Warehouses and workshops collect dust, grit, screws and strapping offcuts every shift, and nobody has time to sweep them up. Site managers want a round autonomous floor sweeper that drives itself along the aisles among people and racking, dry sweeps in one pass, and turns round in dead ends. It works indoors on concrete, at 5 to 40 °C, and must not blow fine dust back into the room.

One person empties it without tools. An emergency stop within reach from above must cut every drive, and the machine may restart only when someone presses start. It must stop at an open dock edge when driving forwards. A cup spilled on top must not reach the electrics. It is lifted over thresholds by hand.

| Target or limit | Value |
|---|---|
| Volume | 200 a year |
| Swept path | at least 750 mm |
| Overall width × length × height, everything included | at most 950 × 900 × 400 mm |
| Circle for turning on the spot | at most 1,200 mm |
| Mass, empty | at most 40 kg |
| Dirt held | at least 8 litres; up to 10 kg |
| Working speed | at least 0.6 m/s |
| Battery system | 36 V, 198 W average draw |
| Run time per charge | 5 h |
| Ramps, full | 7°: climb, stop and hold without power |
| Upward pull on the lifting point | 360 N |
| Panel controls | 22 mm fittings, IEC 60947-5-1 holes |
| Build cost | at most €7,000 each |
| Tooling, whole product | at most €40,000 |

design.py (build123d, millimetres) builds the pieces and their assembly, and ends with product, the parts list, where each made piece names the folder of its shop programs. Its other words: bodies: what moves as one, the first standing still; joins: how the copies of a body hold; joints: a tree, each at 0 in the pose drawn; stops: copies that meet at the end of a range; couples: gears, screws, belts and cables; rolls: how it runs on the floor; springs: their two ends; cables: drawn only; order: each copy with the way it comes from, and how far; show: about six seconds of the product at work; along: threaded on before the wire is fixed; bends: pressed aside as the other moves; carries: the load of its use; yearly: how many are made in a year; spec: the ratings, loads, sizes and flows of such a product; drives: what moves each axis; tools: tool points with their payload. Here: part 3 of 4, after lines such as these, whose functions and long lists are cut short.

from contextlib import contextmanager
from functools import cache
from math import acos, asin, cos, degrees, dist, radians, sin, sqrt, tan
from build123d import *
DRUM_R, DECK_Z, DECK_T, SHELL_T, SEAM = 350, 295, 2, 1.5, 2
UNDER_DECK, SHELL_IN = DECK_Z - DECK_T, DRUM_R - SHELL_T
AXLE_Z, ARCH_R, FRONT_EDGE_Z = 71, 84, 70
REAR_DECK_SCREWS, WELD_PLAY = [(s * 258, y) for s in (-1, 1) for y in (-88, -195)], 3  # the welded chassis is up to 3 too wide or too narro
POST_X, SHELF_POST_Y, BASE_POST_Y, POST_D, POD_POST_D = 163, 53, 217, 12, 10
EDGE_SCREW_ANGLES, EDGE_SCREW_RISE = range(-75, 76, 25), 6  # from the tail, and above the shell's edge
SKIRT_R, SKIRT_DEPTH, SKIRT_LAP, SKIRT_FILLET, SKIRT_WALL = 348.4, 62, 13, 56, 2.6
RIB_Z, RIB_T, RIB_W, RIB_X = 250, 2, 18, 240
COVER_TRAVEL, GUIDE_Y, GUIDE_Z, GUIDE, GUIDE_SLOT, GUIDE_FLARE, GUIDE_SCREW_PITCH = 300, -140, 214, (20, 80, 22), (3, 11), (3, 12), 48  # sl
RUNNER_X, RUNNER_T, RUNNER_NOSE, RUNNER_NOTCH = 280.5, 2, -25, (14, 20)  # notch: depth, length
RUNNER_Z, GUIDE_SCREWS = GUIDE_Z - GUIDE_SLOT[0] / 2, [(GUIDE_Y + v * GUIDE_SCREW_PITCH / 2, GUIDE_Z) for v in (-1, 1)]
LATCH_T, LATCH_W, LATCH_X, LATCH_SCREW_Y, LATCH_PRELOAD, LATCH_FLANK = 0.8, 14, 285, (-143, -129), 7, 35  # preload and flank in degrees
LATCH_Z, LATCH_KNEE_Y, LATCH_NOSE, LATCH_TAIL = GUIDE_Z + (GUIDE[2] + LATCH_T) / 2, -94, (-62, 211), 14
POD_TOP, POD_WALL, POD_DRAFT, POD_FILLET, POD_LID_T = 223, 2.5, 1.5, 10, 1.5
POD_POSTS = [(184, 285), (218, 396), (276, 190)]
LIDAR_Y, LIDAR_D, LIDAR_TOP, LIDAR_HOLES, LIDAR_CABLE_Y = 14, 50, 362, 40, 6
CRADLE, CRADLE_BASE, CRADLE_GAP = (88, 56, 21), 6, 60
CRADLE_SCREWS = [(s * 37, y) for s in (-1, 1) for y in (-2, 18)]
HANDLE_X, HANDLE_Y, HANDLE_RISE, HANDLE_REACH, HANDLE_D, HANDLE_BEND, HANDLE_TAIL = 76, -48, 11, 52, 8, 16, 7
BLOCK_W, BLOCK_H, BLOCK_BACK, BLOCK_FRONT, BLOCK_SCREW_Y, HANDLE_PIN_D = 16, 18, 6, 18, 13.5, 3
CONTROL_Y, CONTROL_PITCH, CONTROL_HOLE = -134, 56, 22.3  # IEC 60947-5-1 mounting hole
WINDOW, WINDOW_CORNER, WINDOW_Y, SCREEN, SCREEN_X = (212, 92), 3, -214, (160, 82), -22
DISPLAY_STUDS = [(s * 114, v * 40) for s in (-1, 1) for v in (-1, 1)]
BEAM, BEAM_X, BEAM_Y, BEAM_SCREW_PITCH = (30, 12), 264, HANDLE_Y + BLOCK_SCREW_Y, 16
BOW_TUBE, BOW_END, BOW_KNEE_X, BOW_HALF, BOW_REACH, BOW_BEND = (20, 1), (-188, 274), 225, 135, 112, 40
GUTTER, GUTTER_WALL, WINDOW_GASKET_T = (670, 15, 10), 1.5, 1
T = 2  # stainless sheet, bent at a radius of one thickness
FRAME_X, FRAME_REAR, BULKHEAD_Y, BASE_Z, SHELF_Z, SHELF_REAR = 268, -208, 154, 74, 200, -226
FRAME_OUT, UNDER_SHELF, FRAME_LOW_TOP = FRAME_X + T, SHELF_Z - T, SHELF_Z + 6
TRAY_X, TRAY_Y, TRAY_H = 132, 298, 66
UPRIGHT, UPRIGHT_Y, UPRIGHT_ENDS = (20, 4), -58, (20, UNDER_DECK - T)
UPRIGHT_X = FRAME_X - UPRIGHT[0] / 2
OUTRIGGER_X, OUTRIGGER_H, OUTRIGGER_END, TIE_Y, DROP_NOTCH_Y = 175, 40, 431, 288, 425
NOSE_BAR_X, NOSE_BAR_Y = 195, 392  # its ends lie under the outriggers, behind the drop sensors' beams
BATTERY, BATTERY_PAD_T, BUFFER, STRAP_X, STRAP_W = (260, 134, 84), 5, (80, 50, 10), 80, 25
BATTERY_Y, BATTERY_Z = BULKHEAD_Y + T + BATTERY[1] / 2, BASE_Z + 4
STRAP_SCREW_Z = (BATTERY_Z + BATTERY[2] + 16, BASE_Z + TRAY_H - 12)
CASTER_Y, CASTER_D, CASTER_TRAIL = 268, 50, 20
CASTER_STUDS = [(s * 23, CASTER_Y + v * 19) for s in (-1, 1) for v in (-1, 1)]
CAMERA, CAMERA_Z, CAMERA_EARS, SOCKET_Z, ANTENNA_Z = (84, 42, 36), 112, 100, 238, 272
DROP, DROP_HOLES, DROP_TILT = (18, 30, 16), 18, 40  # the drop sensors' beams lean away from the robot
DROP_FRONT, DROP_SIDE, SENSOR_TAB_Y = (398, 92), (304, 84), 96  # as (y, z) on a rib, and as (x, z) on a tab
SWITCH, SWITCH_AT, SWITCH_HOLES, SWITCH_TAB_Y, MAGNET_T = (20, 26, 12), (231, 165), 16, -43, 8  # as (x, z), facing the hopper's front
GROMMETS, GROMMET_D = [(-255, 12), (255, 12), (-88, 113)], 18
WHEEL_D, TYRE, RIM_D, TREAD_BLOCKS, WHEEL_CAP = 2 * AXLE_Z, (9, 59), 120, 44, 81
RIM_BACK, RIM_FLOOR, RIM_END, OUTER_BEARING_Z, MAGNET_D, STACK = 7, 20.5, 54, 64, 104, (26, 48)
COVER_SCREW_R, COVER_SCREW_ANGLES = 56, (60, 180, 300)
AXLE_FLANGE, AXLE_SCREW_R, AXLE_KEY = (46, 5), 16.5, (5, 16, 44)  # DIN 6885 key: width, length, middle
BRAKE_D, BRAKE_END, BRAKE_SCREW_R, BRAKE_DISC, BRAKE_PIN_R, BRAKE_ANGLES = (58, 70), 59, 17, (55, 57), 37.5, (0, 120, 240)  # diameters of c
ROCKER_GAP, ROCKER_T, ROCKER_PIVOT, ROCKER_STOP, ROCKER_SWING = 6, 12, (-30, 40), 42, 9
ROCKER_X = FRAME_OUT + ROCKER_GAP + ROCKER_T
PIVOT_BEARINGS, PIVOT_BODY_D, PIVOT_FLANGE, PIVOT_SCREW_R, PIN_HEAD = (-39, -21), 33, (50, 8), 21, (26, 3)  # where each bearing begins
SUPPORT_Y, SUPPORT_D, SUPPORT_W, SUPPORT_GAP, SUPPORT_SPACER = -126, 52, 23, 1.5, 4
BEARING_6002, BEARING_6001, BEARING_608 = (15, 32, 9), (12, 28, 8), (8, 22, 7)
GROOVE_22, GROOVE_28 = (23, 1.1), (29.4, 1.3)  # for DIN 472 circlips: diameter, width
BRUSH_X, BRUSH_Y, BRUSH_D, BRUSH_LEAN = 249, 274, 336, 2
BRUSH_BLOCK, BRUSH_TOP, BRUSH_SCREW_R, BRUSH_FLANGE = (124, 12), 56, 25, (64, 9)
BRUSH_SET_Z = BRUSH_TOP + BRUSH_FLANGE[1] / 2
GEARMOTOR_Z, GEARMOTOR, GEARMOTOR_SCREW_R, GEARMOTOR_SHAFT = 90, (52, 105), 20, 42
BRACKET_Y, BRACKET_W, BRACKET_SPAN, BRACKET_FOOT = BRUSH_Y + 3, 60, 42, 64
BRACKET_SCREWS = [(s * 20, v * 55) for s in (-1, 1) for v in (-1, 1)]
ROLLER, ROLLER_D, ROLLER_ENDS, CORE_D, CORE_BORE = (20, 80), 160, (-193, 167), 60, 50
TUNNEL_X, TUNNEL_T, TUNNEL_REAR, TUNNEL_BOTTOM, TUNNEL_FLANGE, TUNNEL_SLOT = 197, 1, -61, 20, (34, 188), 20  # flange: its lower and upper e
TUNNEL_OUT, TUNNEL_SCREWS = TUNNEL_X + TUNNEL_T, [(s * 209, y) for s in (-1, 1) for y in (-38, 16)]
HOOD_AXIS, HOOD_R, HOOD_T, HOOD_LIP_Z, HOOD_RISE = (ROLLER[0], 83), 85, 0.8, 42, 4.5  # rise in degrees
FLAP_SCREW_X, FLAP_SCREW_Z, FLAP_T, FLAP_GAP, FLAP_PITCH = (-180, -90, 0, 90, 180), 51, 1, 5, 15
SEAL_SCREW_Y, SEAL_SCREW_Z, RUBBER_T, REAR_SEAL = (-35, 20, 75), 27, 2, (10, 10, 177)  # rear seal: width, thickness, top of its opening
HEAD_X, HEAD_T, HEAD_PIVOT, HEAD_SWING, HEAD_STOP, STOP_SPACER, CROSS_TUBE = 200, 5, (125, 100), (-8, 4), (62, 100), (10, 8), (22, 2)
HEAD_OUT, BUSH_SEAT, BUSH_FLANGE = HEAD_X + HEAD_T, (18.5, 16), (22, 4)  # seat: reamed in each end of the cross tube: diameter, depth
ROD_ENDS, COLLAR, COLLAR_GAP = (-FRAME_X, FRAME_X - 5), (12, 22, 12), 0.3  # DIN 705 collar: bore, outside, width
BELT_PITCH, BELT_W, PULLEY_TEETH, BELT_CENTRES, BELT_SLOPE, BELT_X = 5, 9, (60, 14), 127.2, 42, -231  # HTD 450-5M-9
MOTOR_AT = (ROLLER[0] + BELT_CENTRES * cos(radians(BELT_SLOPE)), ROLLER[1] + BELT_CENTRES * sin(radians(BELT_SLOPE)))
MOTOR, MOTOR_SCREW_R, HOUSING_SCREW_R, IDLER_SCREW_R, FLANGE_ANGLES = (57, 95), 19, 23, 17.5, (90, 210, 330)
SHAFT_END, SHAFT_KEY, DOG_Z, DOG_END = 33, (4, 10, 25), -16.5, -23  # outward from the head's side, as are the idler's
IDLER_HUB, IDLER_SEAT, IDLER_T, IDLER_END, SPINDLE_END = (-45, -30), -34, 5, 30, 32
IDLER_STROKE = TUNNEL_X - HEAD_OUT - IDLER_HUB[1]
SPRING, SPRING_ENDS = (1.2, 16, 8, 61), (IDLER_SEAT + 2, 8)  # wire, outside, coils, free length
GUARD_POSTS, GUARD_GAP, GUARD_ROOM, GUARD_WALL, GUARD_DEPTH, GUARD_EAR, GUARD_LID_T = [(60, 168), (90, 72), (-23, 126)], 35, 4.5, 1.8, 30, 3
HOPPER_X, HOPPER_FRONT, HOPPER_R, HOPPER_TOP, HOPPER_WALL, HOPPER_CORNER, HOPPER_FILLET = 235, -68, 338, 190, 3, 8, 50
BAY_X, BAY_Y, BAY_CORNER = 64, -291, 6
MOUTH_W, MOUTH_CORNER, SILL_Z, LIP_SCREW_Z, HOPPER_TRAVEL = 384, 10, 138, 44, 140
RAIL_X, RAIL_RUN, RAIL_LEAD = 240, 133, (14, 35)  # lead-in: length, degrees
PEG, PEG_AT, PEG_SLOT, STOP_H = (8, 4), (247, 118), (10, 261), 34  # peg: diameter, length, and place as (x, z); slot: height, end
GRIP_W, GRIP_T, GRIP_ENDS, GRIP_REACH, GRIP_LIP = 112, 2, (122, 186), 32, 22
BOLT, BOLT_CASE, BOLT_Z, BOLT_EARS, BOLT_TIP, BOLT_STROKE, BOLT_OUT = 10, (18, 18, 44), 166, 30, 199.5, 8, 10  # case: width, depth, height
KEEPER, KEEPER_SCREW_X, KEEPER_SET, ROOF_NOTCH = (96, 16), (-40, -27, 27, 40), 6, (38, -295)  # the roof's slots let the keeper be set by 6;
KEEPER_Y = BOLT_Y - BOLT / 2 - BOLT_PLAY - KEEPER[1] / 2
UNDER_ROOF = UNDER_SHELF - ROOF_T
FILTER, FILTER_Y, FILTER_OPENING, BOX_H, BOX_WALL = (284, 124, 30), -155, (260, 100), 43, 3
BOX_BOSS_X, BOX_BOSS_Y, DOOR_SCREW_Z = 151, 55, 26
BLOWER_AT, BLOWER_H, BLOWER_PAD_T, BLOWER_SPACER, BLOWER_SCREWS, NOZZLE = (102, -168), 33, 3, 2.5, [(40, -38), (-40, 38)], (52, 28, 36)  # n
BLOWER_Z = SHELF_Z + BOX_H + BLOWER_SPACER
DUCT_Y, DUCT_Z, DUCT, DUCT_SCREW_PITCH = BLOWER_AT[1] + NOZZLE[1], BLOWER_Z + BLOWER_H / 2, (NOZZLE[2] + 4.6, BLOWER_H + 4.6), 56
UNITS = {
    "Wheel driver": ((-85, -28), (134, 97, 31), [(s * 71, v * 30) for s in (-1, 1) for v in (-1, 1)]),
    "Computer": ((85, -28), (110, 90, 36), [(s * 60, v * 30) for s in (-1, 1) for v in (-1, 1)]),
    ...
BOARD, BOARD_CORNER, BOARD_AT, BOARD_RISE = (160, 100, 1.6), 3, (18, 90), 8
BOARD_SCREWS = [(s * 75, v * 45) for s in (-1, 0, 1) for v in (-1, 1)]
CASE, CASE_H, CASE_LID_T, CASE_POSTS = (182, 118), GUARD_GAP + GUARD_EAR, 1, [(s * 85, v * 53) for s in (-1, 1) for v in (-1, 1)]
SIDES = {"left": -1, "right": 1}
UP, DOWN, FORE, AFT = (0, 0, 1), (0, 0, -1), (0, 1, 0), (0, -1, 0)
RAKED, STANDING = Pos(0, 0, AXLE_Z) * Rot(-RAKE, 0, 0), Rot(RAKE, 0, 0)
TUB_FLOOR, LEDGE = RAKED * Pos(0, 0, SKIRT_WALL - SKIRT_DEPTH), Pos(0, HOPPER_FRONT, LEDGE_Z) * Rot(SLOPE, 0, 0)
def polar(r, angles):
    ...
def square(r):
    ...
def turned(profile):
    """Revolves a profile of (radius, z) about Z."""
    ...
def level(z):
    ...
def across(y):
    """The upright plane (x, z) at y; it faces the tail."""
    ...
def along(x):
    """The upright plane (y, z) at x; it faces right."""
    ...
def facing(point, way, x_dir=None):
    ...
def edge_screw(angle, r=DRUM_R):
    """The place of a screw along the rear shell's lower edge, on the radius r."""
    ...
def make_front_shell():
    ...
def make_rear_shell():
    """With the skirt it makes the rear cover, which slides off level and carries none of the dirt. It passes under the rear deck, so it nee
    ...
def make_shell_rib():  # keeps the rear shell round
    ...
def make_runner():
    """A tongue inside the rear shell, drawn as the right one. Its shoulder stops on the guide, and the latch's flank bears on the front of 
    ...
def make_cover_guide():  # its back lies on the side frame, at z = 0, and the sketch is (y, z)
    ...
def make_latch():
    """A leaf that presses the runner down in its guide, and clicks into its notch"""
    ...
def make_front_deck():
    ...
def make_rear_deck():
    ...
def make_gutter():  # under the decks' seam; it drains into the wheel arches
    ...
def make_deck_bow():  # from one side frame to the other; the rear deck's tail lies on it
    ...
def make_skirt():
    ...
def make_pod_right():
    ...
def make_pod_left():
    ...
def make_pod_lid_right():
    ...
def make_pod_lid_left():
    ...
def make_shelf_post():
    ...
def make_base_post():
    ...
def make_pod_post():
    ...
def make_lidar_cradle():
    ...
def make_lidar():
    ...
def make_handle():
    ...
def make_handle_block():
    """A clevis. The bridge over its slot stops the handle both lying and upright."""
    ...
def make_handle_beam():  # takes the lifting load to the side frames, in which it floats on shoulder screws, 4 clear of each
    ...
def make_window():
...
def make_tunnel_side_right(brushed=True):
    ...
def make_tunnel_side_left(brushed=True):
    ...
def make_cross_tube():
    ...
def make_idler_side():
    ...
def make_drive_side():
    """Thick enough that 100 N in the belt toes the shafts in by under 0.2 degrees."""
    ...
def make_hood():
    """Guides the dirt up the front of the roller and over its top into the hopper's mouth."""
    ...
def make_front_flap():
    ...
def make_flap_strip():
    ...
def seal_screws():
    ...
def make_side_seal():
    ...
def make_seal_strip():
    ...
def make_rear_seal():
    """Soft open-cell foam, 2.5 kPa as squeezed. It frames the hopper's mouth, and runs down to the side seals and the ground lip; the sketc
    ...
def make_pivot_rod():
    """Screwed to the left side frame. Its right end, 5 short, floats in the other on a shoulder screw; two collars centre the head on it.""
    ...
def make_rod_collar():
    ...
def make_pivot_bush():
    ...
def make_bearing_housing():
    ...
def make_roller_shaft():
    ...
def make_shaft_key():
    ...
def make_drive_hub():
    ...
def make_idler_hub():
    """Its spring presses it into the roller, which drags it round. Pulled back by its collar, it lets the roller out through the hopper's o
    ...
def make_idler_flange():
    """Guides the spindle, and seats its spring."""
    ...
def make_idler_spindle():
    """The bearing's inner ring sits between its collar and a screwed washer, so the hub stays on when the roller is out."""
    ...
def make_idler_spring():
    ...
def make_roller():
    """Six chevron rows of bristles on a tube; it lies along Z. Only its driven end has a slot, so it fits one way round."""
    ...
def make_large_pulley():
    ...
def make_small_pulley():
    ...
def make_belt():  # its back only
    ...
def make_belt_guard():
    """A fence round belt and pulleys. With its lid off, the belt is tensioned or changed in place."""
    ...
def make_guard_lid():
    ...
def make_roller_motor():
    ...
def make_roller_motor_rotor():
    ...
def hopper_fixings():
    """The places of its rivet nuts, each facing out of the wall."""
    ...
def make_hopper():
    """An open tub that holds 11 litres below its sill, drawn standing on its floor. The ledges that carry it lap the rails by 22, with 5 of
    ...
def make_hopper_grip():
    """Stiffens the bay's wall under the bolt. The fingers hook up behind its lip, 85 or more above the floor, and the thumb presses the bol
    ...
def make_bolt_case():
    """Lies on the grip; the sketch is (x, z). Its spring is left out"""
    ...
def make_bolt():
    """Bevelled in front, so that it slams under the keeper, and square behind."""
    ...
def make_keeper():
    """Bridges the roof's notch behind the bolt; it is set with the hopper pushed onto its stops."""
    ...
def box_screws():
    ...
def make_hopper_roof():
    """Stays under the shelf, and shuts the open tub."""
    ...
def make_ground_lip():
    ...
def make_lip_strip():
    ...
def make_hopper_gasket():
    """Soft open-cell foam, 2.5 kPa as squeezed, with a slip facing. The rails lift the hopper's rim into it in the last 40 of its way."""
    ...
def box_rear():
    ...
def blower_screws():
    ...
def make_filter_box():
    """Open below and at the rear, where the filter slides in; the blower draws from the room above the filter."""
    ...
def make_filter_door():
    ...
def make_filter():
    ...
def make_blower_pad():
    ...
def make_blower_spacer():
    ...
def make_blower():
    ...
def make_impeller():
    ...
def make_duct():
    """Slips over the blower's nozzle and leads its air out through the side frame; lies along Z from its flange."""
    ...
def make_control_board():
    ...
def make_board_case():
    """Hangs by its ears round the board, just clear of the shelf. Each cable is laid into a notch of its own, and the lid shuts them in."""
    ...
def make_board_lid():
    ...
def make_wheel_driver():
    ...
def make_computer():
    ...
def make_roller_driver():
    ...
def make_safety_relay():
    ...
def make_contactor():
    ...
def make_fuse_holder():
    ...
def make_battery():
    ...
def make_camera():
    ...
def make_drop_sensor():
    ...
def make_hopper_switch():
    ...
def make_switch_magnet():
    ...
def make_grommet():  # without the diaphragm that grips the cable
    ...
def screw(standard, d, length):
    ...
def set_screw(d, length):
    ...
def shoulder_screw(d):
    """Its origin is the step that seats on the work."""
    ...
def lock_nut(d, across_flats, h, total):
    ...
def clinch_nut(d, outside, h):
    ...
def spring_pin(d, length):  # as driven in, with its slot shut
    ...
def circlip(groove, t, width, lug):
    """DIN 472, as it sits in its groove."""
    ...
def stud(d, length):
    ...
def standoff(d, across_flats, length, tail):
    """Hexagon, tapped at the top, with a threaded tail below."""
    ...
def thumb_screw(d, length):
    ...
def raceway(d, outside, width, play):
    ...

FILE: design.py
def bearing_inner(d, outside, width):
    groove = raceway(d, outside, width, 0)
    with BuildPart() as part:
        turned([(d / 2, 0), (groove[0][0], 0), *groove, (groove[0][0], width), (d / 2, width)])
    return part.part


def bearing_outer(d, outside, width):
    """The outer ring, with balls and seals as one."""
    balls = raceway(d, outside, width, 0.02)
    r0, r1 = balls[0][0], outside / 2 - 0.16 * (outside - d)
    with BuildPart() as part:
        turned([(r0, 0.3), (r1, 0.3), (r1, 0), (outside / 2, 0), (outside / 2, width), (r1, width), (r1, width - 0.3), (r0, width - 0.3), *balls[::-1]])
    return part.part


# ---- Where each copy goes, in the order of assembly

PLACES, BODIES, JOINS, ORDER, SCREWS = {}, {"chassis": []}, [], [], {}
open_groups = [ORDER]
HERE = Location()


def put(piece, places, way=None, travel=30, body="chassis", with_last=False, **how):
    """Places copies of a piece as one step; way is the side they come from. Returns their names."""
    places = places if isinstance(places, list) else [places]
    before = PLACES.setdefault(piece, [])
    names = [f"{piece}-{len(before) + k + 1}" for k in range(len(places))]
    before += places
    BODIES.setdefault(body, []).extend(names)
    if with_last:
        open_groups[-1][-1]["put"] += names
    else:
        open_groups[-1].append({"put": list(names), **({"from": list(way), "travel": travel} if way else {}), **how})
    return names


@contextmanager
def group(name, way=None, travel=30, **how):
    """What is put inside is built on the bench, and then goes in as one."""
    open_groups.append([])
    yield
    steps = open_groups.pop()
    open_groups[-1] += [{"group": name, "steps": steps}, {"put": ["@" + name], **({"from": list(way), "travel": travel} if way else {}), **how}]


def join(names, others, how):
    JOINS.extend([a, b, how] for a, b in zip(names, others * len(names) if len(others) == 1 else others))


def out_of(place):
    return tuple(round(v, 6) for v in Plane(place).z_dir)


def spots(plane, points, z=0):
    place = plane.location if isinstance(plane, Plane) else plane
    return [place * Pos(*p, z) for p in points]


def flipped(places):
    return [place * Rot(180, 0, 0) for place in places]


def screws(d, length, places, body="chassis", kind="Button screw", way=None):
    """Screws that go in side by side. Those without a lock nut get medium threadlocker."""
    piece = f"{kind} M{d}x{length}"
    SCREWS[piece] = ("ISO4762" if kind == "Cap screw" else "ISO7380", d, length)
    return put(piece, places, way or out_of(places[0]), length + 3, body)


def bearing(size, place, way, travel, inner_body, outer_body):
    inner = put(f"Bearing {size} inner", place, way, travel, inner_body)
    return inner, put(f"Bearing {size} outer", place, body=outer_body, with_last=True)


def sideways(x, s, points):
    """Places at points (y, z) on the plane x that face left or right."""
    return [facing((x, *p), (s, 0, 0)) for p in points]


def clinch(d, places, sheet, body="chassis"):
    join(put(f"Clinch nut M{d}", places, out_of(places[0]), 5, body), sheet, "press")


def drop_places():
    """Each drop sensor's seat, with its beam along its own -y."""
    c, t, places = cos(radians(DROP_TILT)), sin(radians(DROP_TILT)), {}
    for side, s in SIDES.items():
        places[f"drop front {side}"] = facing((s * (OUTRIGGER_X + T / 2), *DROP_FRONT), (s, 0, 0), (0, s * c, s * t))
        places[f"drop {side}"] = facing((s * DROP_SIDE[0], SENSOR_TAB_Y + T / 2, DROP_SIDE[1]), FORE, (-c, 0, -s * t))
    return places


def drop_fixings(name, z):
    return spots(drop_places()[name], upright_pair((0, 0), DROP_HOLES), z)

def build_chassis():
    """Nuts and studs of hardened stainless are pressed in first; then it is TIG-welded in a jig."""
    base = put("Base plate", HERE)
    join(put("Stud M5x12", flipped(spots(level(BASE_Z), CASTER_STUDS)), UP, 15), base, "press")
    clinch(4, flipped(spots(level(BASE_Z - T), [p for s in SIDES.values() for p in about((s * BRUSH_X, BRACKET_Y), BRACKET_SCREWS)])), base)
    clinch(4, spots(across(BULKHEAD_Y), [(s * STRAP_X, STRAP_SCREW_Z[0]) for s in SIDES.values()]), base)
    with group("battery wall", UP, 150):
        wall = put("Battery wall", HERE)
        clinch(4, spots(across(TRAY_Y), battery_wall_screws()), wall)
    ribs = []
    for side, s in SIDES.items():
        with group(f"{side} rib", UP, 150):
            ribs += put("Outrigger rib", along(s * OUTRIGGER_X).location * Pos(0, BASE_Z))
            clinch(3, flipped(drop_fixings(f"drop front {side}", -T)), ribs[-1:])
    ties = put("Outrigger tie", spots(across(TIE_Y), [(s * (OUTRIGGER_X + TRAY_X + T / 2) / 2, BASE_Z + OUTRIGGER_H / 2) for s in SIDES.values()]), UP, 80)
    join(wall + ribs + ties, base, "weld")
    join(ties, ribs, "weld")
    join(ties, wall, "weld")
    join(put("Nose bar", facing((0, NOSE_BAR_Y, BASE_Z - T - BOW_TUBE[0] / 2), (1, 0, 0)), DOWN, 40), base, "weld")
    with group("shelf", AFT, 200):
        shelf = put("Shelf", Pos(0, 0, UNDER_SHELF))
        for d, points in ((4, unit_screws() + about(BOARD_AT, CASE_POSTS)), (3, about(BOARD_AT, BOARD_SCREWS))):
            clinch(d, flipped(spots(level(UNDER_SHELF), points)), shelf)
    join(shelf, base, "weld")
    frames = []
    for side, s in SIDES.items():
        with group(f"{side} frame", (s, 0, 0), 60):
            frame = put(f"Side frame {side}", HERE)
            clinch(5, flipped(spots(level(UNDER_DECK - T), [p for p in REAR_DECK_SCREWS if p[0] * s > 0])), frame)
            clinch(4, sideways(s * FRAME_X, -s, GUIDE_SCREWS), frame)
            if side == "right":
                clinch(4, sideways(FRAME_X, -1, duct_screws()), frame)
                with group("switch tab", (-1, 0, 0)):
                    tab = put("Switch tab", across(SWITCH_TAB_Y).location)
                    clinch(3, flipped(spots(across(SWITCH_TAB_Y + T), upright_pair(SWITCH_AT, SWITCH_HOLES))), tab)
                join(tab, frame, "weld")
            join(put("Upright", facing((s * UPRIGHT_X, UPRIGHT_Y, 0), UP, (s, 0, 0)), (-s, 0, 0)), frame, "weld")
            rail = put("Rail", Pos(s * (RAIL_X + FRAME_X) / 2, 0, 0), (-s, 0, 0))
            stop = put("Hopper stop", facing((0, HOPPER_FRONT + T / 2, 0), (0, -s, 0), (s, 0, 0)), (-s, 0, 0))
            join(rail + stop, frame, "weld")  # from below and in front, clear of the tub
            join(stop, rail, "weld")
            with group(f"{side} sensor tab", (s, 0, 0)):
                tab = put("Sensor tab", facing((0, SENSOR_TAB_Y, 0), (0, -s, 0), (s, 0, 0)))
                clinch(3, flipped(drop_fixings(f"drop {side}", -T)), tab)
            join(tab, frame, "weld")
        frames += frame
        if side == "left":
            rise = degrees(asin((UNDER_DECK - BOW_TUBE[0] / 2 - BOW_END[1]) / BOW_REACH))
            bow = put("Deck bow", Pos(0, *BOW_END) * Rot(-rise, 0, 0), (1, 0, 0))
    for other in (base, shelf, bow):
        join(frames, other, "weld")
    for name, seat in drop_places().items():
        put("Drop sensor", seat, out_of(seat))
        screws(3, 20, drop_fixings(name, DROP[2]), kind="Cap screw")
    for s in SIDES.values():
        join(put("Grommet", spots(level(SHELF_Z), [g for g in GROMMETS if g[0] * s > 0]), UP, 10), shelf, "snap")
        put("Cover guide", facing((s * FRAME_OUT, GUIDE_Y, GUIDE_Z), (s, 0, 0), FORE), (s, 0, 0))
        screws(4, 10, sideways(s * (FRAME_OUT + 6), s, GUIDE_SCREWS))
        put("Latch", Pos(s * LATCH_X, 0, 0), UP)
        screws(4, 10, spots(level(LATCH_Z + LATCH_T / 2), [(s * LATCH_X, y) for y in LATCH_SCREW_Y]))
    put("Hopper switch", across(SWITCH_TAB_Y).location * Pos(*SWITCH_AT), AFT)
    screws(3, 16, spots(across(SWITCH_TAB_Y), upright_pair(SWITCH_AT, SWITCH_HOLES), SWITCH[2]))
    for piece, y, length in (("Shelf post", SHELF_POST_Y, SHELF_Z), ("Base post", BASE_POST_Y, BASE_Z)):
        feet = spots(level(length), [(s * POST_X, y) for s in (-1, 1)])
        put(piece, feet, UP)
        screws(5, 12, flipped([at * Pos(0, 0, -T) for at in feet]))
    caster_at = Pos(0, CASTER_Y, BASE_Z - T)
    put("Caster plate", caster_at, DOWN, 40)
    put("Caster fork", caster_at, body="caster fork", with_last=True)
    put("Caster wheel", facing((0, CASTER_Y - CASTER_TRAIL, CASTER_D / 2), (1, 0, 0)), body="caster wheel", with_last=True)
    put("Lock nut M5", flipped(spots(level(BASE_Z - T - 2.5), CASTER_STUDS)), DOWN, 10)


def build_filter_unit():
    at, blower_at = Pos(0, FILTER_Y, SHELF_Z), Pos(*BLOWER_AT, BLOWER_Z)
    bosses, door = [(s * BOX_BOSS_X, v * BOX_BOSS_Y) for s in (-1, 1) for v in (-1, 1)], at * across(box_rear()).location
    door_screws = [(s * BOX_BOSS_X, DOOR_SCREW_Z) for s in (-1, 1)]
    with group("filter unit", UP, 120):
        box = put("Filter box", at)
        for places in (flipped(spots(at, bosses)), spots(at, blower_screws(), BOX_H), spots(door, door_screws)):
            join(put("Insert", places, out_of(places[0]), 10), box, "press")  # melted in
        put("Blower pad", blower_at * Pos(0, 0, -BLOWER_SPACER), UP)
        put("Blower spacer", spots(blower_at, BLOWER_SCREWS, -BLOWER_SPACER), UP, 10)
        put("Blower", blower_at, UP)
        put("Impeller", blower_at, body="impeller", with_last=True)
        screws(4, 12, spots(blower_at, BLOWER_SCREWS, 4))
    with group("roof", path=[[0, 0, -10], [0, -280, 0]]):
        roof = put("Hopper roof", Pos(0, 0, UNDER_ROOF))
        keeper_screws = [(x, KEEPER_Y) for x in KEEPER_SCREW_X]
        with group("keeper", DOWN):
            keeper = put("Keeper", Pos(0, KEEPER_Y, UNDER_ROOF - T))
            clinch(3, flipped(spots(level(UNDER_ROOF - T), keeper_screws)), keeper)
        screws(3, 6, spots(level(UNDER_SHELF), keeper_screws))
        join(put("Hopper gasket", Pos(0, 0, UNDER_ROOF), DOWN), roof, "glue")
    screws(4, 10, flipped(spots(level(UNDER_ROOF), box_screws())))
    duct_at = facing((FRAME_OUT, DUCT_Y, DUCT_Z), (1, 0, 0), FORE)
    put("Duct", duct_at, (1, 0, 0), 130)
    screws(4, 8, spots(duct_at, [(v * DUCT_SCREW_PITCH / 2, 0) for v in (-1, 1)], 3))
    put("Filter", at, AFT, 140)
    put("Filter door", door, AFT)
    put("Thumb screw", spots(door, door_screws, 2), AFT, 12)


def build_tunnel():
    lip_y, flap_screws = HOOD_AXIS[0] + HOOD_R, [(x, 0) for x in FLAP_SCREW_X]
    hood = put("Hood", HERE)
    sides = []
    for side, s in SIDES.items():
        with group(f"{side} tunnel side", (s, 0, 0)):
            wall = put(f"Tunnel side {side}", HERE)
            clinch(4, sideways(s * TUNNEL_X, -s, [(y, SEAL_SCREW_Z) for y in SEAL_SCREW_Y]), wall)
            clinch(4, flipped(spots(level(UNDER_SHELF - TUNNEL_T), [p for p in TUNNEL_SCREWS if p[0] * s > 0])), wall)
            if side == "left":
                clinch(5, sideways(-TUNNEL_X, 1, [HEAD_STOP]), wall)
        sides += wall
    join(sides, hood, "weld")
    put("Front flap", across(lip_y + HOOD_T + FLAP_T).location * Pos(0, FLAP_SCREW_Z), FORE)
    with group("flap strip", FORE):
        strip_at = across(lip_y + HOOD_T + FLAP_T + T).location * Pos(0, FLAP_SCREW_Z)
        clinch(4, flipped(spots(strip_at, flap_screws)), put("Flap strip", strip_at))
    screws(4, 6, spots(across(lip_y).location * Pos(0, FLAP_SCREW_Z), flap_screws))
    join(hood + sides, put("Rear seal", across(TUNNEL_REAR).location, AFT), "glue")
    for s in SIDES.values():
        seal = facing((s * TUNNEL_OUT, SEAL_SCREW_Y[1], SEAL_SCREW_Z), (s, 0, 0), (0, s, 0))
        put("Side seal", seal, (s, 0, 0))
        put("Seal strip", seal * Pos(0, 0, RUBBER_T), (s, 0, 0))
        screws(4, 8, spots(seal, seal_screws(), RUBBER_T + T))


def build_head():
    left, right = (-1, 0, 0), (1, 0, 0)
    drive, idler = facing((-HEAD_OUT, *ROLLER), left, AFT), facing((HEAD_OUT, *ROLLER), right, FORE)
    slope = (0, cos(radians(BELT_SLOPE)), sin(radians(BELT_SLOPE)))
    motor, stop = facing((-HEAD_X, *MOTOR_AT), left, slope), facing((-TUNNEL_OUT, *HEAD_STOP), left)
    with group("roller head", DOWN, 220):
        build_tunnel()
        with group("head frame", FORE, 180):
            tube = put("Cross tube", facing((0, *HEAD_PIVOT), right), body="head")
            for piece, way in (("Drive side", left), ("Idler side", right)):
                join(put(piece, HERE, way, body="head"), tube, "weld")
            for s in SIDES.values():
                join(put("Pivot bush", facing((s * HEAD_OUT, *HEAD_PIVOT), (s, 0, 0)), (s, 0, 0), body="head"), tube, "press")
        put("Stop spacer", stop, left, 15)
        screws(5, 12, [stop * Pos(0, 0, STOP_SPACER[1])])
        put("Pivot rod", facing((0, *HEAD_PIVOT), right), right, 2 * FRAME_X + 5)
        for s in SIDES.values():
            collar = facing((s * (HEAD_OUT + BUSH_FLANGE[1] + COLLAR_GAP), *HEAD_PIVOT), (s, 0, 0), DOWN)
            put("Rod collar", collar, (s, 0, 0), 65)
            put("Set screw M6x8", collar * Pos(COLLAR[0] / 2 + 8, 0, COLLAR[2] / 2) * Rot(0, 90, 0), DOWN, 10)
        with group("drive bearing", left):
            housing = put("Bearing housing", drive, body="head")
            for z in (BEARING_6001[2], 0):
                join(bearing(6001, drive * Pos(0, 0, z), right, 25, "roller", "head")[1], housing, "press")
        screws(4, 10, spots(drive, polar(HOUSING_SCREW_R, FLANGE_ANGLES), 6), "head")
        with group("drive stub", right, 45):
            shaft = put("Roller shaft", drive, body="roller")
            put("Drive hub", drive, right, 25, "roller")
            join(put("Drive pin", drive * Pos(-CORE_D / 2, 0, DOG_Z) * Rot(0, 90, 0), AFT, 65, "roller"), shaft, "press")
        put("Shaft key", drive, AFT, 10, "roller")
        put("Large pulley", drive, left, 25, "roller")
        put("Wide washer M5", drive * Pos(0, 0, SHAFT_END + 0.3), left, 10, "roller")
        screws(5, 10, [drive * Pos(0, 0, SHAFT_END + 1.5)], "roller")
        put("Roller motor", motor, right, 40, "head")
        put("Roller motor rotor", motor, body="roller rotor", with_last=True)
        screws(4, 12, spots(motor, square(MOTOR_SCREW_R), HEAD_T), "head")
        put("Small pulley", motor * Pos(0, 0, HEAD_T), left, body="roller rotor")
        put("Set screw M4x5", motor * Pos(8.5, 0, HEAD_T + 13.5) * Rot(0, 90, 0), slope, 8, "roller rotor")
        put("Belt", facing((BELT_X, *ROLLER), right, slope), body="head", in_place="wound")
        posts = [facing((-HEAD_OUT, *p), left) for p in GUARD_POSTS]
        put("Guard standoff", posts, left, 10, "head")
        put("Belt guard", along(-HEAD_OUT - GUARD_GAP - GUARD_EAR).location, left, 45, "head")
        put("Guard lid", along(-HEAD_OUT - GUARD_GAP - GUARD_EAR - GUARD_LID_T).location, left, 10, "head")
        screws(4, 12, [at * Pos(0, 0, GUARD_GAP + GUARD_EAR + GUARD_LID_T) for at in posts], "head")
        with group("idler", path=[[-50, 0, 0], [0, 0, -170]]):
            hub, seat = put("Idler hub", idler, body="idler hub"), idler * Pos(0, 0, IDLER_SEAT - BEARING_6001[2])
            join(bearing(6001, seat, right, 25, "idler", "idler hub")[1], hub, "press")
            join(put("Circlip 28", idler * Pos(0, 0, IDLER_SEAT), right, 15, "idler hub"), hub, "snap")
            put("Idler spindle", idler, right, 20, "idler")
            put("Wide washer M5", flipped([seat]), left, 10, "idler")
            screws(5, 10, flipped([seat * Pos(0, 0, -1.2)]), "idler")
        pulled_back = {copy: [IDLER_STROKE, 0, 0] for copy in BODIES["idler"] + BODIES["idler hub"]}
        put("Roller", facing((ROLLER_ENDS[0], *ROLLER), right, FORE), body="roller", path=[[11.5, 0, 0], [0, 0, -170]], aside=pulled_back)
        put("Idler spring", idler * Pos(0, 0, SPRING_ENDS[0]), right, 70, "idler")
        put("Idler flange", idler, right, 40, "head")
        screws(4, 10, spots(idler, polar(IDLER_SCREW_R, FLANGE_ANGLES), IDLER_T), "head")
        put("Wide washer M5", idler * Pos(0, 0, SPINDLE_END), right, 10, "idler")
        screws(5, 10, [idler * Pos(0, 0, SPINDLE_END + 1.2)], "idler")
    screws(4, 6, spots(level(SHELF_Z), TUNNEL_SCREWS))
    screws(6, 12, [facing((-FRAME_OUT, *HEAD_PIVOT), left)])
    put("Shoulder screw M6", facing((ROD_ENDS[1], *HEAD_PIVOT), right), right)


def build_wheel_module(side, s):
    out, inward, rocker, wheel = (s, 0, 0), (-s, 0, 0), f"{side} rocker", f"{side} wheel"
    hub, pivot, support = (facing((s * ROCKER_X, *p), out, AFT) for p in ((0, AXLE_Z), ROCKER_PIVOT, (SUPPORT_Y, SUPPORT_D / 2)))
    with group(f"{side} rocker bearings", inward, 15):
        housing = put("Rocker housing", pivot)
        join(bearing(6001, pivot * Pos(0, 0, PIVOT_BEARINGS[0]), inward, 12, rocker, "chassis")[1], housing, "press")
        put("Rocker spacer", pivot * Pos(0, 0, PIVOT_BEARINGS[0] + BEARING_6001[2]), out, 25, rocker)
        join(bearing(6001, pivot * Pos(0, 0, PIVOT_BEARINGS[1]), out, 12, rocker, "chassis")[1], housing, "press")
    screws(4, 10, spots(pivot, square(PIVOT_SCREW_R), FRAME_OUT - ROCKER_X))
    with group(f"{side} wheel module", out, 40):
        link = put(f"Rocker {side}", facing((s * ROCKER_X, 0, 0), out, (0, s, 0)), body=rocker)
        join(put("Rocker pin", pivot, out, 45, rocker), link, "press")
        join(put("Rocker dowel", facing((s * (ROCKER_X - 1), *rocker_stop()), inward), inward, 20, rocker), link, "press")
        put("Wheel axle", hub, out, 20, rocker)
        screws(5, 12, flipped(spots(hub, square(AXLE_SCREW_R), 5.3 - ROCKER_T)), rocker, "Cap screw")
        with group(f"{side} rim", out, 80):
            rim = put("Wheel rim", hub, body=wheel)
            join(bearing(6002, hub * Pos(0, 0, RIM_FLOOR - BEARING_6002[2]), out, 55, rocker, wheel)[1], rim, "press")
            join(put("Shaft seal", hub, inward, 10, wheel), rim, "press")
            for piece in ("Encoder ring", "Magnet ring", "Tyre"):
                join(put(piece, hub, out, 60, wheel), rim, "glue")
        put("Axle key", hub, body=rocker, path=[[0, -6, 0], [s * 50, 0, 0]])
        with group(f"{side} stator", out, 65):
            stator = put("Stator", hub, body=rocker)
            join(put("Encoder head", hub, inward, 20, rocker), stator, "glue")
            put("Brake", hub, out, 30, rocker)
            put("Brake disc", hub, body=wheel, with_last=True)
            screws(3, 25, spots(hub, polar(BRAKE_SCREW_R, BRAKE_ANGLES), BRAKE_END), rocker, "Cap screw")
        bearing(6002, hub * Pos(0, 0, OUTER_BEARING_Z), out, 15, rocker, wheel)
        end = hub * Pos(0, 0, OUTER_BEARING_Z + BEARING_6002[2])
        put("Wide washer M6", end, out, 10, rocker)
        screws(6, 12, [end * Pos(0, 0, 1.6)], rocker)
        with group(f"{side} wheel cover", out, 40):
            cover = put("Wheel cover", hub, body=wheel)
            join(put("Brake pin", spots(hub, polar(BRAKE_PIN_R, BRAKE_ANGLES), OUTER_BEARING_Z - 10), inward, 20, wheel), cover, "press")
            put("Wave washer", end, inward, 30, wheel)
        screws(4, 12, spots(hub, polar(COVER_SCREW_R, COVER_SCREW_ANGLES), TYRE[1]), wheel)
        with group(f"{side} support wheel", out, 20):
            tread = put("Support wheel", support, body=f"{side} support")
            screws(8, 30, [support * Pos(0, 0, SUPPORT_SPACER + 2 * BEARING_608[2])], rocker, way=inward)
            for k in (1, 0):
                join(bearing(608, support * Pos(0, 0, SUPPORT_SPACER + k * BEARING_608[2]), inward, 30, rocker, f"{side} support")[1], tread, "press")
            join(put("Circlip 22", flipped([support * Pos(0, 0, SUPPORT_SPACER)]), inward, 20, f"{side} support"), tread, "snap")
            put("Support spacer", support, inward, 20, rocker)
    pin_end = pivot * Pos(0, 0, PIVOT_BEARINGS[0]) * Rot(180, 0, 0)
    put("Wide washer M5", pin_end, inward, 10, rocker)
    screws(5, 12, [pin_end * Pos(0, 0, 1.2)], rocker)


def build_brush_drive(side, s):
    axis, body = Pos(s * BRUSH_X, 0, 0) * BRUSH_AXIS, f"{side} brush"
    up = out_of(axis)
    down = tuple(-v for v in up)
    with group(f"{side} brush drive", UP, 40):
        put("Brush bracket", Pos(s * BRUSH_X, 0, 0))
        put("Gearmotor", axis * Pos(0, 0, GEARMOTOR_Z), up, 40)
        put("Gearmotor shaft", axis * Pos(0, 0, GEARMOTOR_Z), body=body, with_last=True)
        screws(5, 10, flipped(spots(axis, square(GEARMOTOR_SCREW_R), GEARMOTOR_Z - T)))
        put("Brush hub", axis, down, 30, body)
        put("Set screw M5x8", axis * Pos(12, 0, BRUSH_SET_Z) * Rot(0, 90, 0), (1, 0, 0), BRUSH_FLANGE[0] / 2, body)
    screws(4, 6, spots(level(BASE_Z + T), about((s * BRUSH_X, BRACKET_Y), BRACKET_SCREWS)))
    posts = [(s * x, y) for x, y in POD_POSTS]
    with group(f"{side} pod", UP, 160):
        lid = put(f"Pod lid {side}", Pos(0, 0, POD_TOP))
        join(put("Stud M4x15", flipped(spots(level(POD_TOP + POD_LID_T), posts)), UP, 20), lid, "press")
        put(f"Pod {side}", Pos(0, 0, BASE_Z), DOWN, 20)
        put("Pod post", spots(level(BASE_Z), posts), DOWN, 160)
    screws(4, 12, flipped(spots(level(BASE_Z - T), posts)))
    put("Side brush", axis, down, 20, body)
    screws(5, 20, flipped(spots(axis, polar(BRUSH_SCREW_R, FLANGE_ANGLES), BRUSH_TOP - BRUSH_BLOCK[1])), body)


def build_electrics():
    front = facing((0, TRAY_Y + T, 0), FORE, (-1, 0, 0))
    put("Camera", front * Pos(0, CAMERA_Z), FORE)
    screws(4, 6, spots(front, [(s * CAMERA_EARS / 2, CAMERA_Z) for s in (-1, 1)], 2))
    join(put("Battery pad", Pos(0, 0, BASE_Z), UP, 150), ["Base plate-1"], "glue")
    join(put("Battery buffer", across(TRAY_Y).location * Pos(0, BASE_Z + TRAY_H - BUFFER[1] / 2 - 2), AFT, 15), ["Battery wall-1"], "glue")
    put("Battery", Pos(0, BATTERY_Y, BATTERY_Z), UP, 150)
    put("Battery strap", [Pos(s * STRAP_X, 0, 0) for s in (-1, 1)], UP, 90)
    screws(4, 6, [facing((s * STRAP_X, y + 2 * T, z), FORE) for s in (-1, 1) for y, z in zip((BULKHEAD_Y, TRAY_Y), STRAP_SCREW_Z)])
    for piece in UNITS:
        put(piece, spots(level(SHELF_Z), unit_places(piece)), UP, 60)
        screws(4, 6, spots(level(SHELF_Z + 2), unit_screws([piece])))
    at = Pos(*BOARD_AT, SHELF_Z)
    put("Board standoff", spots(at, BOARD_SCREWS), UP, 10)
    put("Control board", at * Pos(0, 0, BOARD_RISE), UP)
    screws(3, 6, spots(at, BOARD_SCREWS, BOARD_RISE + BOARD[2]))
    put("Guard standoff", spots(at, CASE_POSTS), UP, 10)
    put("Board case", at, UP, 45)
    put("Board lid", at * Pos(0, 0, CASE_H), UP)
    screws(4, 12, spots(at, CASE_POSTS, CASE_H + CASE_LID_T))


def build_rear_deck():
    window = Pos(0, WINDOW_Y, UNDER_DECK)
    with group("rear deck", UP, 60):
        deck = put("Rear deck", Pos(0, 0, UNDER_DECK))
        join(put("Stud M3x10", flipped(spots(window, DISPLAY_STUDS, DECK_T)), UP, 15), deck, "press")
        join(put("Gutter", Pos(0, -SEAM / 2, UNDER_DECK - GUTTER[2]), DOWN), deck, "weld")  # TIG stitches
        seat = window * Pos(0, 0, -WINDOW_GASKET_T - 2)
        with group("display", DOWN):
            frame = put("Display frame", seat)
            display = put("Display", seat * Pos(SCREEN_X, 0), DOWN)
            gasket = put("Window gasket", seat * Pos(0, 0, 2), UP)
            join(display + gasket, frame, "glue")
            join(display + gasket, put("Window", window, UP), "glue")  # clear optical adhesive over the whole screen
        put("Lock nut M3", flipped(spots(seat, DISPLAY_STUDS)), DOWN, 10)
        controls = spots(level(DECK_Z), [(k * CONTROL_PITCH, CONTROL_Y) for k in (-1, 0, 1)])
        put("Start button", controls[0], UP, 45)
        put("Power button", controls[2], UP, 45)
        put("Stop switch", controls[1], UP, 45)
        put("Stop mushroom", controls[1], with_last=True)
        put("Panel nut", flipped([at * Pos(0, 0, -DECK_T) for at in controls]), DOWN, 40)
        with group("handle", UP):
            put("Handle", Pos(0, HANDLE_Y, DECK_Z + HANDLE_RISE), body="handle")
            blocks = put("Handle block", spots(level(DECK_Z), [(s * HANDLE_X, HANDLE_Y) for s in SIDES.values()]), FORE)
            for s, block in zip(SIDES.values(), blocks):
                join(put("Handle pin", facing((s * (HANDLE_X - BLOCK_W / 2), HANDLE_Y, DECK_Z + HANDLE_RISE), (s, 0, 0)), (s, 0, 0), 20), [block], "press")
        put("Handle beam", Pos(0, BEAM_Y, UNDER_DECK - BEAM[1] / 2), DOWN)
        screws(5, 25, flipped(spots(level(UNDER_DECK - BEAM[1]), [(s * HANDLE_X, BEAM_Y) for s in (-1, 1)])), kind="Cap screw")
    screws(5, 8, spots(level(DECK_Z), REAR_DECK_SCREWS))
    for s in SIDES.values():
        put("Shoulder screw M5", sideways(s * BEAM_X, s, [(BEAM_Y + v * BEAM_SCREW_PITCH / 2, UNDER_DECK - BEAM[1] / 2) for v in (-1, 1)]), (s, 0, 0))


def build_front_cover():
    cradle = Pos(0, LIDAR_Y, DECK_Z)
    with group("front cover", UP, 240):
        shell = put("Front shell", HERE)
        join(put("Front deck", Pos(0, 0, UNDER_DECK), UP), shell, "weld")  # TIG, from inside
        with group("lidar", UP):
            put("Lidar cradle", cradle)
            put("Lidar", cradle * Pos(0, 0, CRADLE_BASE), UP)
            screws(3, 8, flipped(spots(cradle, square(LIDAR_HOLES / sqrt(2)), 3.3)), kind="Cap screw")
        screws(4, 10, flipped(spots(cradle, CRADLE_SCREWS, -DECK_T)))
        for piece, z in (("Charging socket", SOCKET_Z), ("Antenna", ANTENNA_Z)):
            put(piece, facing((0, DRUM_R, z), FORE), FORE, 45)
            put("Panel nut", facing((0, sqrt(SHELL_IN**2 - 12.5**2), z), AFT, UP), AFT, 40)
    screws(5, 12, spots(level(DECK_Z), [(s * POST_X, y) for s in (-1, 1) for y in (SHELF_POST_Y, BASE_POST_Y)]))


HOPPER_WAY = tuple(round(-v, 6) for v in Plane(LEDGE).y_dir)


def build_hopper():
    fixings, lip, seat = hopper_fixings(), facing((0, HOPPER_FRONT, LIP_SCREW_Z), FORE, (-1, 0, 0)), across(BAY_Y - GRIP_T).location
    with group("hopper", path=[[HOPPER_TRAVEL * v for v in HOPPER_WAY], [0, -160, 0]]):
        hopper = put("Hopper", STANDING.inverse(), body="hopper")
        for places in fixings.values():
            join(put("Rivet nut", places, out_of(places[0]), 14, "hopper"), hopper, "crimp")
        put("Ground lip", lip, FORE, body="hopper")
        put("Lip strip", lip * Pos(0, 0, RUBBER_T), FORE, body="hopper")
        put("Switch magnet", facing((SWITCH_AT[0], HOPPER_FRONT, SWITCH_AT[1]), FORE, (-1, 0, 0)), FORE, body="hopper")
        put("Peg spacer", fixings["peg"], FORE, body="hopper")
        put("Hopper grip", HERE, AFT, 60, "hopper")
        for use, length, over_wall in (("lip", 12, RUBBER_T + T), ("magnet", 16, MAGNET_T), ("peg", 12, PEG[1]), ("grip", 10, GRIP_T)):
            screws(4, length, [at * Pos(0, 0, over_wall) for at in fixings[use]], "hopper")
    put("Bolt case", seat, body="hopper", path=[[0, 0, -BOLT_STROKE], [0, -60, 0]])
    put("Bolt", seat, body="bolt", with_last=True)
    screws(4, 12, [at * Pos(0, 0, GRIP_T + 2) for at in fixings["bolt"]], "hopper")


def build_rear_cover():
    with group("rear cover", AFT, COVER_TRAVEL + 50):
        shell = put("Rear shell", HERE, body="cover")
        join(put("Shell rib", Pos(0, 0, RIB_Z), FORE, 100, "cover"), shell, "weld")  # TIG stitches
        for s in SIDES.values():
            join(put("Runner", Pos(0, 0, RUNNER_Z + RUNNER_T * (s < 0)) * Rot(0, 90 - 90 * s, 0), (-s, 0, 0), body="cover"), shell, "weld")
        put("Skirt", RAKED, DOWN, 40, "cover")
        for angle in EDGE_SCREW_ANGLES:
            screws(3, 10, [edge_screw(angle)], "cover", "Black screw")
            nut_at = edge_screw(angle, SKIRT_R - SKIRT_WALL - 0.02) * Rot(180, 0, 0)
            put("Lock nut M3", nut_at, out_of(nut_at), 10, "cover")


build_chassis()
for side_name, sign in SIDES.items():
    build_wheel_module(side_name, sign)
build_head()
build_electrics()
build_filter_unit()
for side_name, sign in SIDES.items():
    build_brush_drive(side_name, sign)
build_rear_deck()
build_front_cover()
build_hopper()
build_rear_cover()


def placed(piece, part=None):
    """Every copy of a piece at its place."""
    part = part or screw(*SCREWS[piece])
    return [at * part for at in PLACES[piece]]


if __name__ == "__main__":
    assembly = Compound(children=[
        *placed("Base plate", make_base_plate()),  # Base plate
        *placed("Battery wall", make_battery_wall()),  # Battery wall
        *placed("Outrigger rib", make_outrigger_rib()),  # Outrigger rib
        *placed("Outrigger tie", make_outrigger_tie()),  # Outrigger tie
        *placed("Nose bar", make_nose_bar()),  # Nose bar
        *placed("Shelf", make_shelf()),  # Shelf
        *placed("Side frame left", make_side_frame_left()),  # Side frame left
        *placed("Upright", make_upright()),  # Upright
        *placed("Side frame right", make_side_frame_right()),  # Side frame right
        *placed("Sensor tab", make_sensor_tab()),  # Sensor tab
        *placed("Deck bow", make_deck_bow()),  # Deck bow
        *placed("Grommet", make_grommet()),  # Grommet
        *placed("Switch tab", make_switch_tab()),  # Switch tab
        *placed("Rail", make_rail()),  # Rail
        *placed("Hopper stop", make_hopper_stop()),  # Hopper stop
        *placed("Cover guide", make_cover_guide()),  # Cover guide
        *placed("Latch", make_latch()),  # Latch
        *placed("Drop sensor", make_drop_sensor()),  # Drop sensor
        *placed("Hopper switch", make_hopper_switch()),  # Hopper switch
        *placed("Shelf post", make_shelf_post()),  # Shelf post
        *placed("Base post", make_base_post()),  # Base post
        *placed("Caster plate", make_caster_plate()),  # Caster plate

        *placed("Caster fork", make_caster_fork()),  # Caster fork
        *placed("Caster wheel", make_caster_wheel()),  # Caster wheel
        *placed("Filter box", make_filter_box()),  # Filter box
        *placed("Blower pad", make_blower_pad()),  # Blower pad
        *placed("Blower spacer", make_blower_spacer()),  # Blower spacer
        *placed("Blower", make_blower()),  # Blower
        *placed("Impeller", make_impeller()),  # Impeller
        *placed("Duct", make_duct()),  # Duct
        *placed("Hopper roof", make_hopper_roof()),  # Hopper roof
        *placed("Keeper", make_keeper()),  # Keeper
        *placed("Hopper gasket", make_hopper_gasket()),  # Hopper gasket
        *placed("Filter", make_filter()),  # Filter
        *placed("Filter door", make_filter_door()),  # Filter door
        *placed("Rocker left", make_rocker_left()),  # Rocker left
        *placed("Rocker housing", make_rocker_housing()),  # Rocker housing
        *placed("Wheel axle", make_wheel_axle()),  # Wheel axle
        *placed("Rocker pin", make_rocker_pin()),  # Rocker pin
        *placed("Wheel rim", make_wheel_rim()),  # Wheel rim
        *placed("Shaft seal", make_shaft_seal()),  # Shaft seal
        *placed("Encoder ring", make_encoder_ring()),  # Encoder ring
        *placed("Magnet ring", make_magnet_ring()),  # Magnet ring
        *placed("Tyre", make_tyre()),  # Tyre
        *placed("Axle key", make_axle_key()),  # Axle key
        *placed("Stator", make_stator()),  # Stator
        *placed("Encoder head", make_encoder_head()),  # Encoder head
        *placed("Brake", make_brake()),  # Brake
        *placed("Brake disc", make_brake_disc()),  # Brake disc
        *placed("Wave washer", make_wave_washer()),  # Wave washer
        *placed("Wheel cover", make_wheel_cover()),  # Wheel cover
        *placed("Support wheel", make_support_wheel()),  # Support wheel
        *placed("Support spacer", make_support_spacer()),  # Support spacer
        *placed("Rocker right", make_rocker_right()),  # Rocker right
        *placed("Hood", make_hood()),  # Hood
        *placed("Tunnel side left", make_tunnel_side_left()),  # Tunnel side left
        *placed("Tunnel side right", make_tunnel_side_right()),  # Tunnel side right
        *placed("Cross tube", make_cross_tube()),  # Cross tube
        *placed("Drive side", make_drive_side()),  # Drive side
        *placed("Idler side", make_idler_side()),  # Idler side
        *placed("Front flap", make_front_flap()),  # Front flap
        *placed("Flap strip", make_flap_strip()),  # Flap strip
        *placed("Rear seal", make_rear_seal()),  # Rear seal
        *placed("Side seal", make_side_seal()),  # Side seal
        *placed("Seal strip", make_seal_strip()),  # Seal strip
        *placed("Pivot bush", make_pivot_bush()),  # Pivot bush
        *placed("Pivot rod", make_pivot_rod()),  # Pivot rod
        *placed("Rod collar", make_rod_collar()),  # Rod collar
        *placed("Bearing housing", make_bearing_housing()),  # Bearing housing
        *placed("Roller shaft", make_roller_shaft()),  # Roller shaft
        *placed("Drive hub", make_drive_hub()),  # Drive hub
        *placed("Shaft key", make_shaft_key()),  # Shaft key
        *placed("Large pulley", make_large_pulley()),  # Large pulley
        *placed("Roller motor", make_roller_motor()),  # Roller motor
        *placed("Roller motor rotor", make_roller_motor_rotor()),  # Roller motor rotor
        *placed("Small pulley", make_small_pulley()),  # Small pulley
        *placed("Belt", make_belt()),  # Belt
        *placed("Belt guard", make_belt_guard()),  # Belt guard
        *placed("Guard lid", make_guard_lid()),  # Guard lid
        *placed("Roller", make_roller()),  # Roller
        *placed("Idler flange", make_idler_flange()),  # Idler flange
        *placed("Idler hub", make_idler_hub()),  # Idler hub
        *placed("Idler spindle", make_idler_spindle()),  # Idler spindle
        *placed("Idler spring", make_idler_spring()),  # Idler spring
        *placed("Camera", make_camera()),  # Camera
        *placed("Battery pad", make_battery_pad()),  # Battery pad
        *placed("Battery buffer", make_battery_buffer()),  # Battery buffer
        *placed("Battery", make_battery()),  # Battery
        *placed("Battery strap", make_battery_strap()),  # Battery strap
        *placed("Wheel driver", make_wheel_driver()),  # Wheel driver
        *placed("Computer", make_computer()),  # Computer
        *placed("Roller driver", make_roller_driver()),  # Roller driver
        *placed("Safety relay", make_safety_relay()),  # Safety relay
        *placed("Contactor", make_contactor()),  # Contactor
        *placed("Fuse holder", make_fuse_holder()),  # Fuse holder
        *placed("Control board", make_control_board()),  # Control board
        *placed("Board case", make_board_case()),  # Board case
        *placed("Board lid", make_board_lid()),  # Board lid
        *placed("Brush bracket", make_brush_bracket()),  # Brush bracket
        *placed("Gearmotor", make_gearmotor()),  # Gearmotor
        *placed("Gearmotor shaft", make_gearmotor_shaft()),  # Gearmotor shaft
        *placed("Brush hub", make_brush_hub()),  # Brush hub
        *placed("Pod lid left", make_pod_lid_left()),  # Pod lid left
        *placed("Pod left", make_pod_left()),  # Pod left
        *placed("Pod post", make_pod_post()),  # Pod post
        *placed("Side brush", make_side_brush()),  # Side brush
        *placed("Pod lid right", make_pod_lid_right()),  # Pod lid right
        *placed("Pod right", make_pod_right()),  # Pod right
        *placed("Rear deck", make_rear_deck()),  # Rear deck
        *placed("Gutter", make_gutter()),  # Gutter
        *placed("Display frame", make_display_frame()),  # Display frame
        *placed("Display", make_display()),  # Display
        *placed("Window gasket", make_window_gasket()),  # Window gasket
        *placed("Window", make_window()),  # Window
        *placed("Start button", make_start_button()),  # Start button
        *placed("Power button", make_power_button()),  # Power button
        *placed("Stop switch", make_stop_switch()),  # Stop switch
        *placed("Stop mushroom", make_stop_mushroom()),  # Stop mushroom
        *placed("Panel nut", make_panel_nut()),  # Panel nut
        *placed("Handle", make_handle()),  # Handle
        *placed("Handle block", make_handle_block()),  # Handle block
        *placed("Handle beam", make_handle_beam()),  # Handle beam
        *placed("Front shell", make_front_shell()),  # Front shell
        *placed("Front deck", make_front_deck()),  # Front deck
        *placed("Lidar cradle", make_lidar_cradle()),  # Lidar cradle
        *placed("Lidar", make_lidar()),  # Lidar
        *placed("Charging socket", make_charging_socket()),  # Charging socket
        *placed("Antenna", make_antenna()),  # Antenna
        *placed("Rear shell", make_rear_shell()),  # Rear shell
        *placed("Shell rib", make_shell_rib()),  # Shell rib
        *placed("Skirt", make_skirt()),  # Skirt
        *placed("Hopper", make_hopper()),  # Hopper
        *placed("Ground lip", make_ground_lip()),  # Ground lip
        *placed("Lip strip", make_lip_strip()),  # Lip strip
        *placed("Switch magnet", make_switch_magnet()),  # Switch magnet
        *placed("Runner", make_runner()),  # Runner
        *placed("Hopper grip", make_hopper_grip()),  # Hopper grip
        *placed("Bolt case", make_bolt_case()),  # Bolt case
        *placed("Bolt", make_bolt()),  # Bolt
        *placed("Bearing 6001 inner", bearing_inner(*BEARING_6001)),  # Bearing 6001 inner
        *placed("Bearing 6001 outer", bearing_outer(*BEARING_6001)),  # Bearing 6001 outer
        *placed("Bearing 6002 inner", bearing_inner(*BEARING_6002)),  # Bearing 6002 inner
        *placed("Bearing 6002 outer", bearing_outer(*BEARING_6002)),  # Bearing 6002 outer
        *placed("Bearing 608 inner", bearing_inner(*BEARING_608)),  # Bearing 608 inner
        *placed("Bearing 608 outer", bearing_outer(*BEARING_608)),  # Bearing 608 outer
        *placed("Black screw M3x10"),  # Black screw M3x10
        *placed("Board standoff", standoff(3, 5.5, BOARD_RISE, 4)),  # Board standoff
        *placed("Brake pin", spring_pin(4, 16)),  # Brake pin
        *placed("Button screw M3x16"),  # Button screw M3x16
        *placed("Button screw M3x6"),  # Button screw M3x6
        *placed("Button screw M4x10"),  # Button screw M4x10
        *placed("Button screw M4x12"),  # Button screw M4x12
        *placed("Button screw M4x16"),  # Button screw M4x16
        *placed("Button screw M4x6"),  # Button screw M4x6
        *placed("Button screw M4x8"),  # Button screw M4x8
        *placed("Button screw M5x10"),  # Button screw M5x10
        *placed("Button screw M5x12"),  # Button screw M5x12
        *placed("Button screw M5x20"),  # Button screw M5x20
        *placed("Button screw M5x8"),  # Button screw M5x8
        *placed("Button screw M6x12"),  # Button screw M6x12
        *placed("Button screw M8x30"),  # Button screw M8x30
        *placed("Cap screw M3x20"),  # Cap screw M3x20
        *placed("Cap screw M3x25"),  # Cap screw M3x25
        *placed("Cap screw M3x8"),  # Cap screw M3x8
        *placed("Cap screw M5x12"),  # Cap screw M5x12
        *placed("Cap screw M5x25"),  # Cap screw M5x25
        *placed("Circlip 22", circlip(GROOVE_22, 1, 2.5, 4.2)),  # Circlip 22
        *placed("Circlip 28", circlip(GROOVE_28, 1.2, 2.9, 4.8)),  # Circlip 28
        *placed("Clinch nut M3", clinch_nut(3, 6.3, 1.5)),  # Clinch nut M3
        *placed("Clinch nut M4", clinch_nut(4, 7.9, 2)),  # Clinch nut M4
        *placed("Clinch nut M5", clinch_nut(5, 8.7, 2)),  # Clinch nut M5
        *placed("Drive pin", spring_pin(5, CORE_D)),  # Drive pin
        *placed("Guard standoff", standoff(4, 7, GUARD_GAP, 4)),  # Guard standoff
        *placed("Handle pin", spring_pin(HANDLE_PIN_D, BLOCK_W)),  # Handle pin
        *placed("Insert", ring(4, 5, -6, 0)),  # Insert
        *placed("Lock nut M3", lock_nut(3, 5.5, 2.4, 4)),  # Lock nut M3
        *placed("Lock nut M5", lock_nut(5, 8, 4.7, 6.2)),  # Lock nut M5
        *placed("Peg spacer", ring(4.3, PEG[0], 0, PEG[1])),  # Peg spacer
        *placed("Rocker spacer", ring(12.2, 16, 0, PIVOT_BEARINGS[1] - PIVOT_BEARINGS[0] - BEARING_6001[2])),  # Rocker spacer
        *placed("Rivet nut", ring(4, 6, -10, 0)),  # Rivet nut
        *placed("Rocker dowel", spring_pin(8, 20)),  # Rocker dowel
        *placed("Set screw M4x5", set_screw(4, 5)),  # Set screw M4x5
        *placed("Set screw M5x8", set_screw(5, 8)),  # Set screw M5x8
        *placed("Set screw M6x8", set_screw(6, 8)),  # Set screw M6x8
        *placed("Shoulder screw M5", shoulder_screw(5)),  # Shoulder screw M5
        *placed("Shoulder screw M6", shoulder_screw(6)),  # Shoulder screw M6
        *placed("Stop spacer", ring(5.3, STOP_SPACER[0], 0, STOP_SPACER[1])),  # Stop spacer
        *placed("Stud M3x10", stud(3, 10)),  # Stud M3x10
        *placed("Stud M4x15", stud(4, 15)),  # Stud M4x15
        *placed("Stud M5x12", stud(5, 12)),  # Stud M5x12
        *placed("Thumb screw", thumb_screw(4, 8)),  # Thumb screw
        *placed("Wide washer M5", ring(5.3, 15, 0, 1.2)),  # Wide washer M5
        *placed("Wide washer M6", ring(6.4, 18, 0, 1.6)),  # Wide washer M6
    ])

DARK, RED, BLACK, RUBBER, STEEL = "#343a3e paint", "#a5242b plastic", "#1c1d1f plastic", "black rubber", "stainless steel"
SHEET_AL, BAR_AL, STAINLESS, POM = "aluminium 5052-H32", "aluminium 6061-T6", "stainless steel 304", "acetal (POM)"
MADE = [
    (SHEET_AL, DARK, ["Front shell", "Rear shell", "Shell rib", "Runner", "Front deck", "Rear deck", "Display frame"]),
    (SHEET_AL, "#4a3c3e paint", ["Pod lid left", "Pod lid right"]),
    (SHEET_AL, "aluminium", ["Battery strap", "Filter door", "Guard lid", "Board lid", "Flap strip", "Seal strip", "Lip strip", "Hopper roof", "Hopper grip"]),
    (BAR_AL, DARK, ["Gutter"]),
    ("ABS", RED, ["Skirt", "Pod left", "Pod right"]),
    (STAINLESS, STEEL, ["Base plate", "Battery wall", "Side frame left", "Side frame right", "Upright", "Outrigger rib", "Outrigger tie", "Nose bar", "Shelf", "Sensor tab", "Deck bow",
                        "Brush bracket", "Hood", "Tunnel side left", "Tunnel side right", "Idler spring", "Rail", "Hopper stop", "Switch tab", "Keeper"]),
    (STAINLESS, "polished stainless steel", ["Handle"]),
    ("stainless steel 303", STEEL, ["Wheel axle", "Rocker pin", "Roller shaft", "Idler spindle"]),
    ("stainless spring steel 301", STEEL, ["Latch"]),
    (BAR_AL, "aluminium", ["Shelf post", "Base post", "Pod post", "Handle block", "Handle beam", "Pivot rod", "Brush hub", "Bearing housing", "Idler flange", "Rocker housing", "Cross tube", "Drive side", "Idler side"]),
    (BAR_AL, "#2a2c2f anodised aluminium", ["Lidar cradle", "Rocker left", "Rocker right", "Wheel rim", "Wheel cover"]),
    (POM, "#2a2c2f plastic", ["Support wheel", "Cover guide", "Pivot bush", "Drive hub", "Idler hub"]),
    ("HDPE", BLACK, ["Hopper"]),
    ("PETG", "#55595e plastic", ["Filter box", "Duct", "Belt guard", "Board case"]),
    ("rubber NR", RUBBER, ["Tyre"]),
    ("rubber NBR", RUBBER, ["Front flap", "Side seal", "Ground lip", "Window gasket", "Blower pad"]),
    ("foam", "dark grey foam", ["Hopper gasket", "Rear seal", "Battery pad", "Battery buffer"]),
    ("FR4", "green", ["Control board"]),
]


def thread(male, d, pitch, start, end):
    return {"male": male, "d": d, "pitch": pitch, "from": list(start), "to": list(end)}


def tapped(points, d, pitch, z0, z1):
    return [thread(False, d, pitch, (*p, z0), (*p, z1)) for p in points]


def bought(name, material, finish, grams=None, threads=None):
    return {"bought": name, "material": material, "finish": finish, **({"grams": grams} if grams else {}), **({"threads": threads} if threads else {})}


BARREL = [thread(True, 22, 1, (0, 0, 0), (0, 0, -16))]
HUB_MOTOR = "frameless outrunner motor 36 V 100 W, 4 N m, with Hall sensors"
BRUSH_MOTOR = "DC gear motor 52 mm 36 V 20 W 30:1"
ROLLER_MOTOR = "brushless motor 57 mm 36 V 90 W 3000 rpm with Hall sensors"
BLOWER, CASTER = "brushless blower motor with impeller 97 mm 36 V 40 W", "swivel caster 50 mm, polyurethane"
STOP, BRAKE = "emergency stop switch 22 mm, latching, 2 NC", "spring-applied brake 70 mm 24 V 8 W, 4 N m"
SLAM_BOLT = "spring slam bolt 10 x 10, stroke 8, 6 to 10 N, with thumb pad"
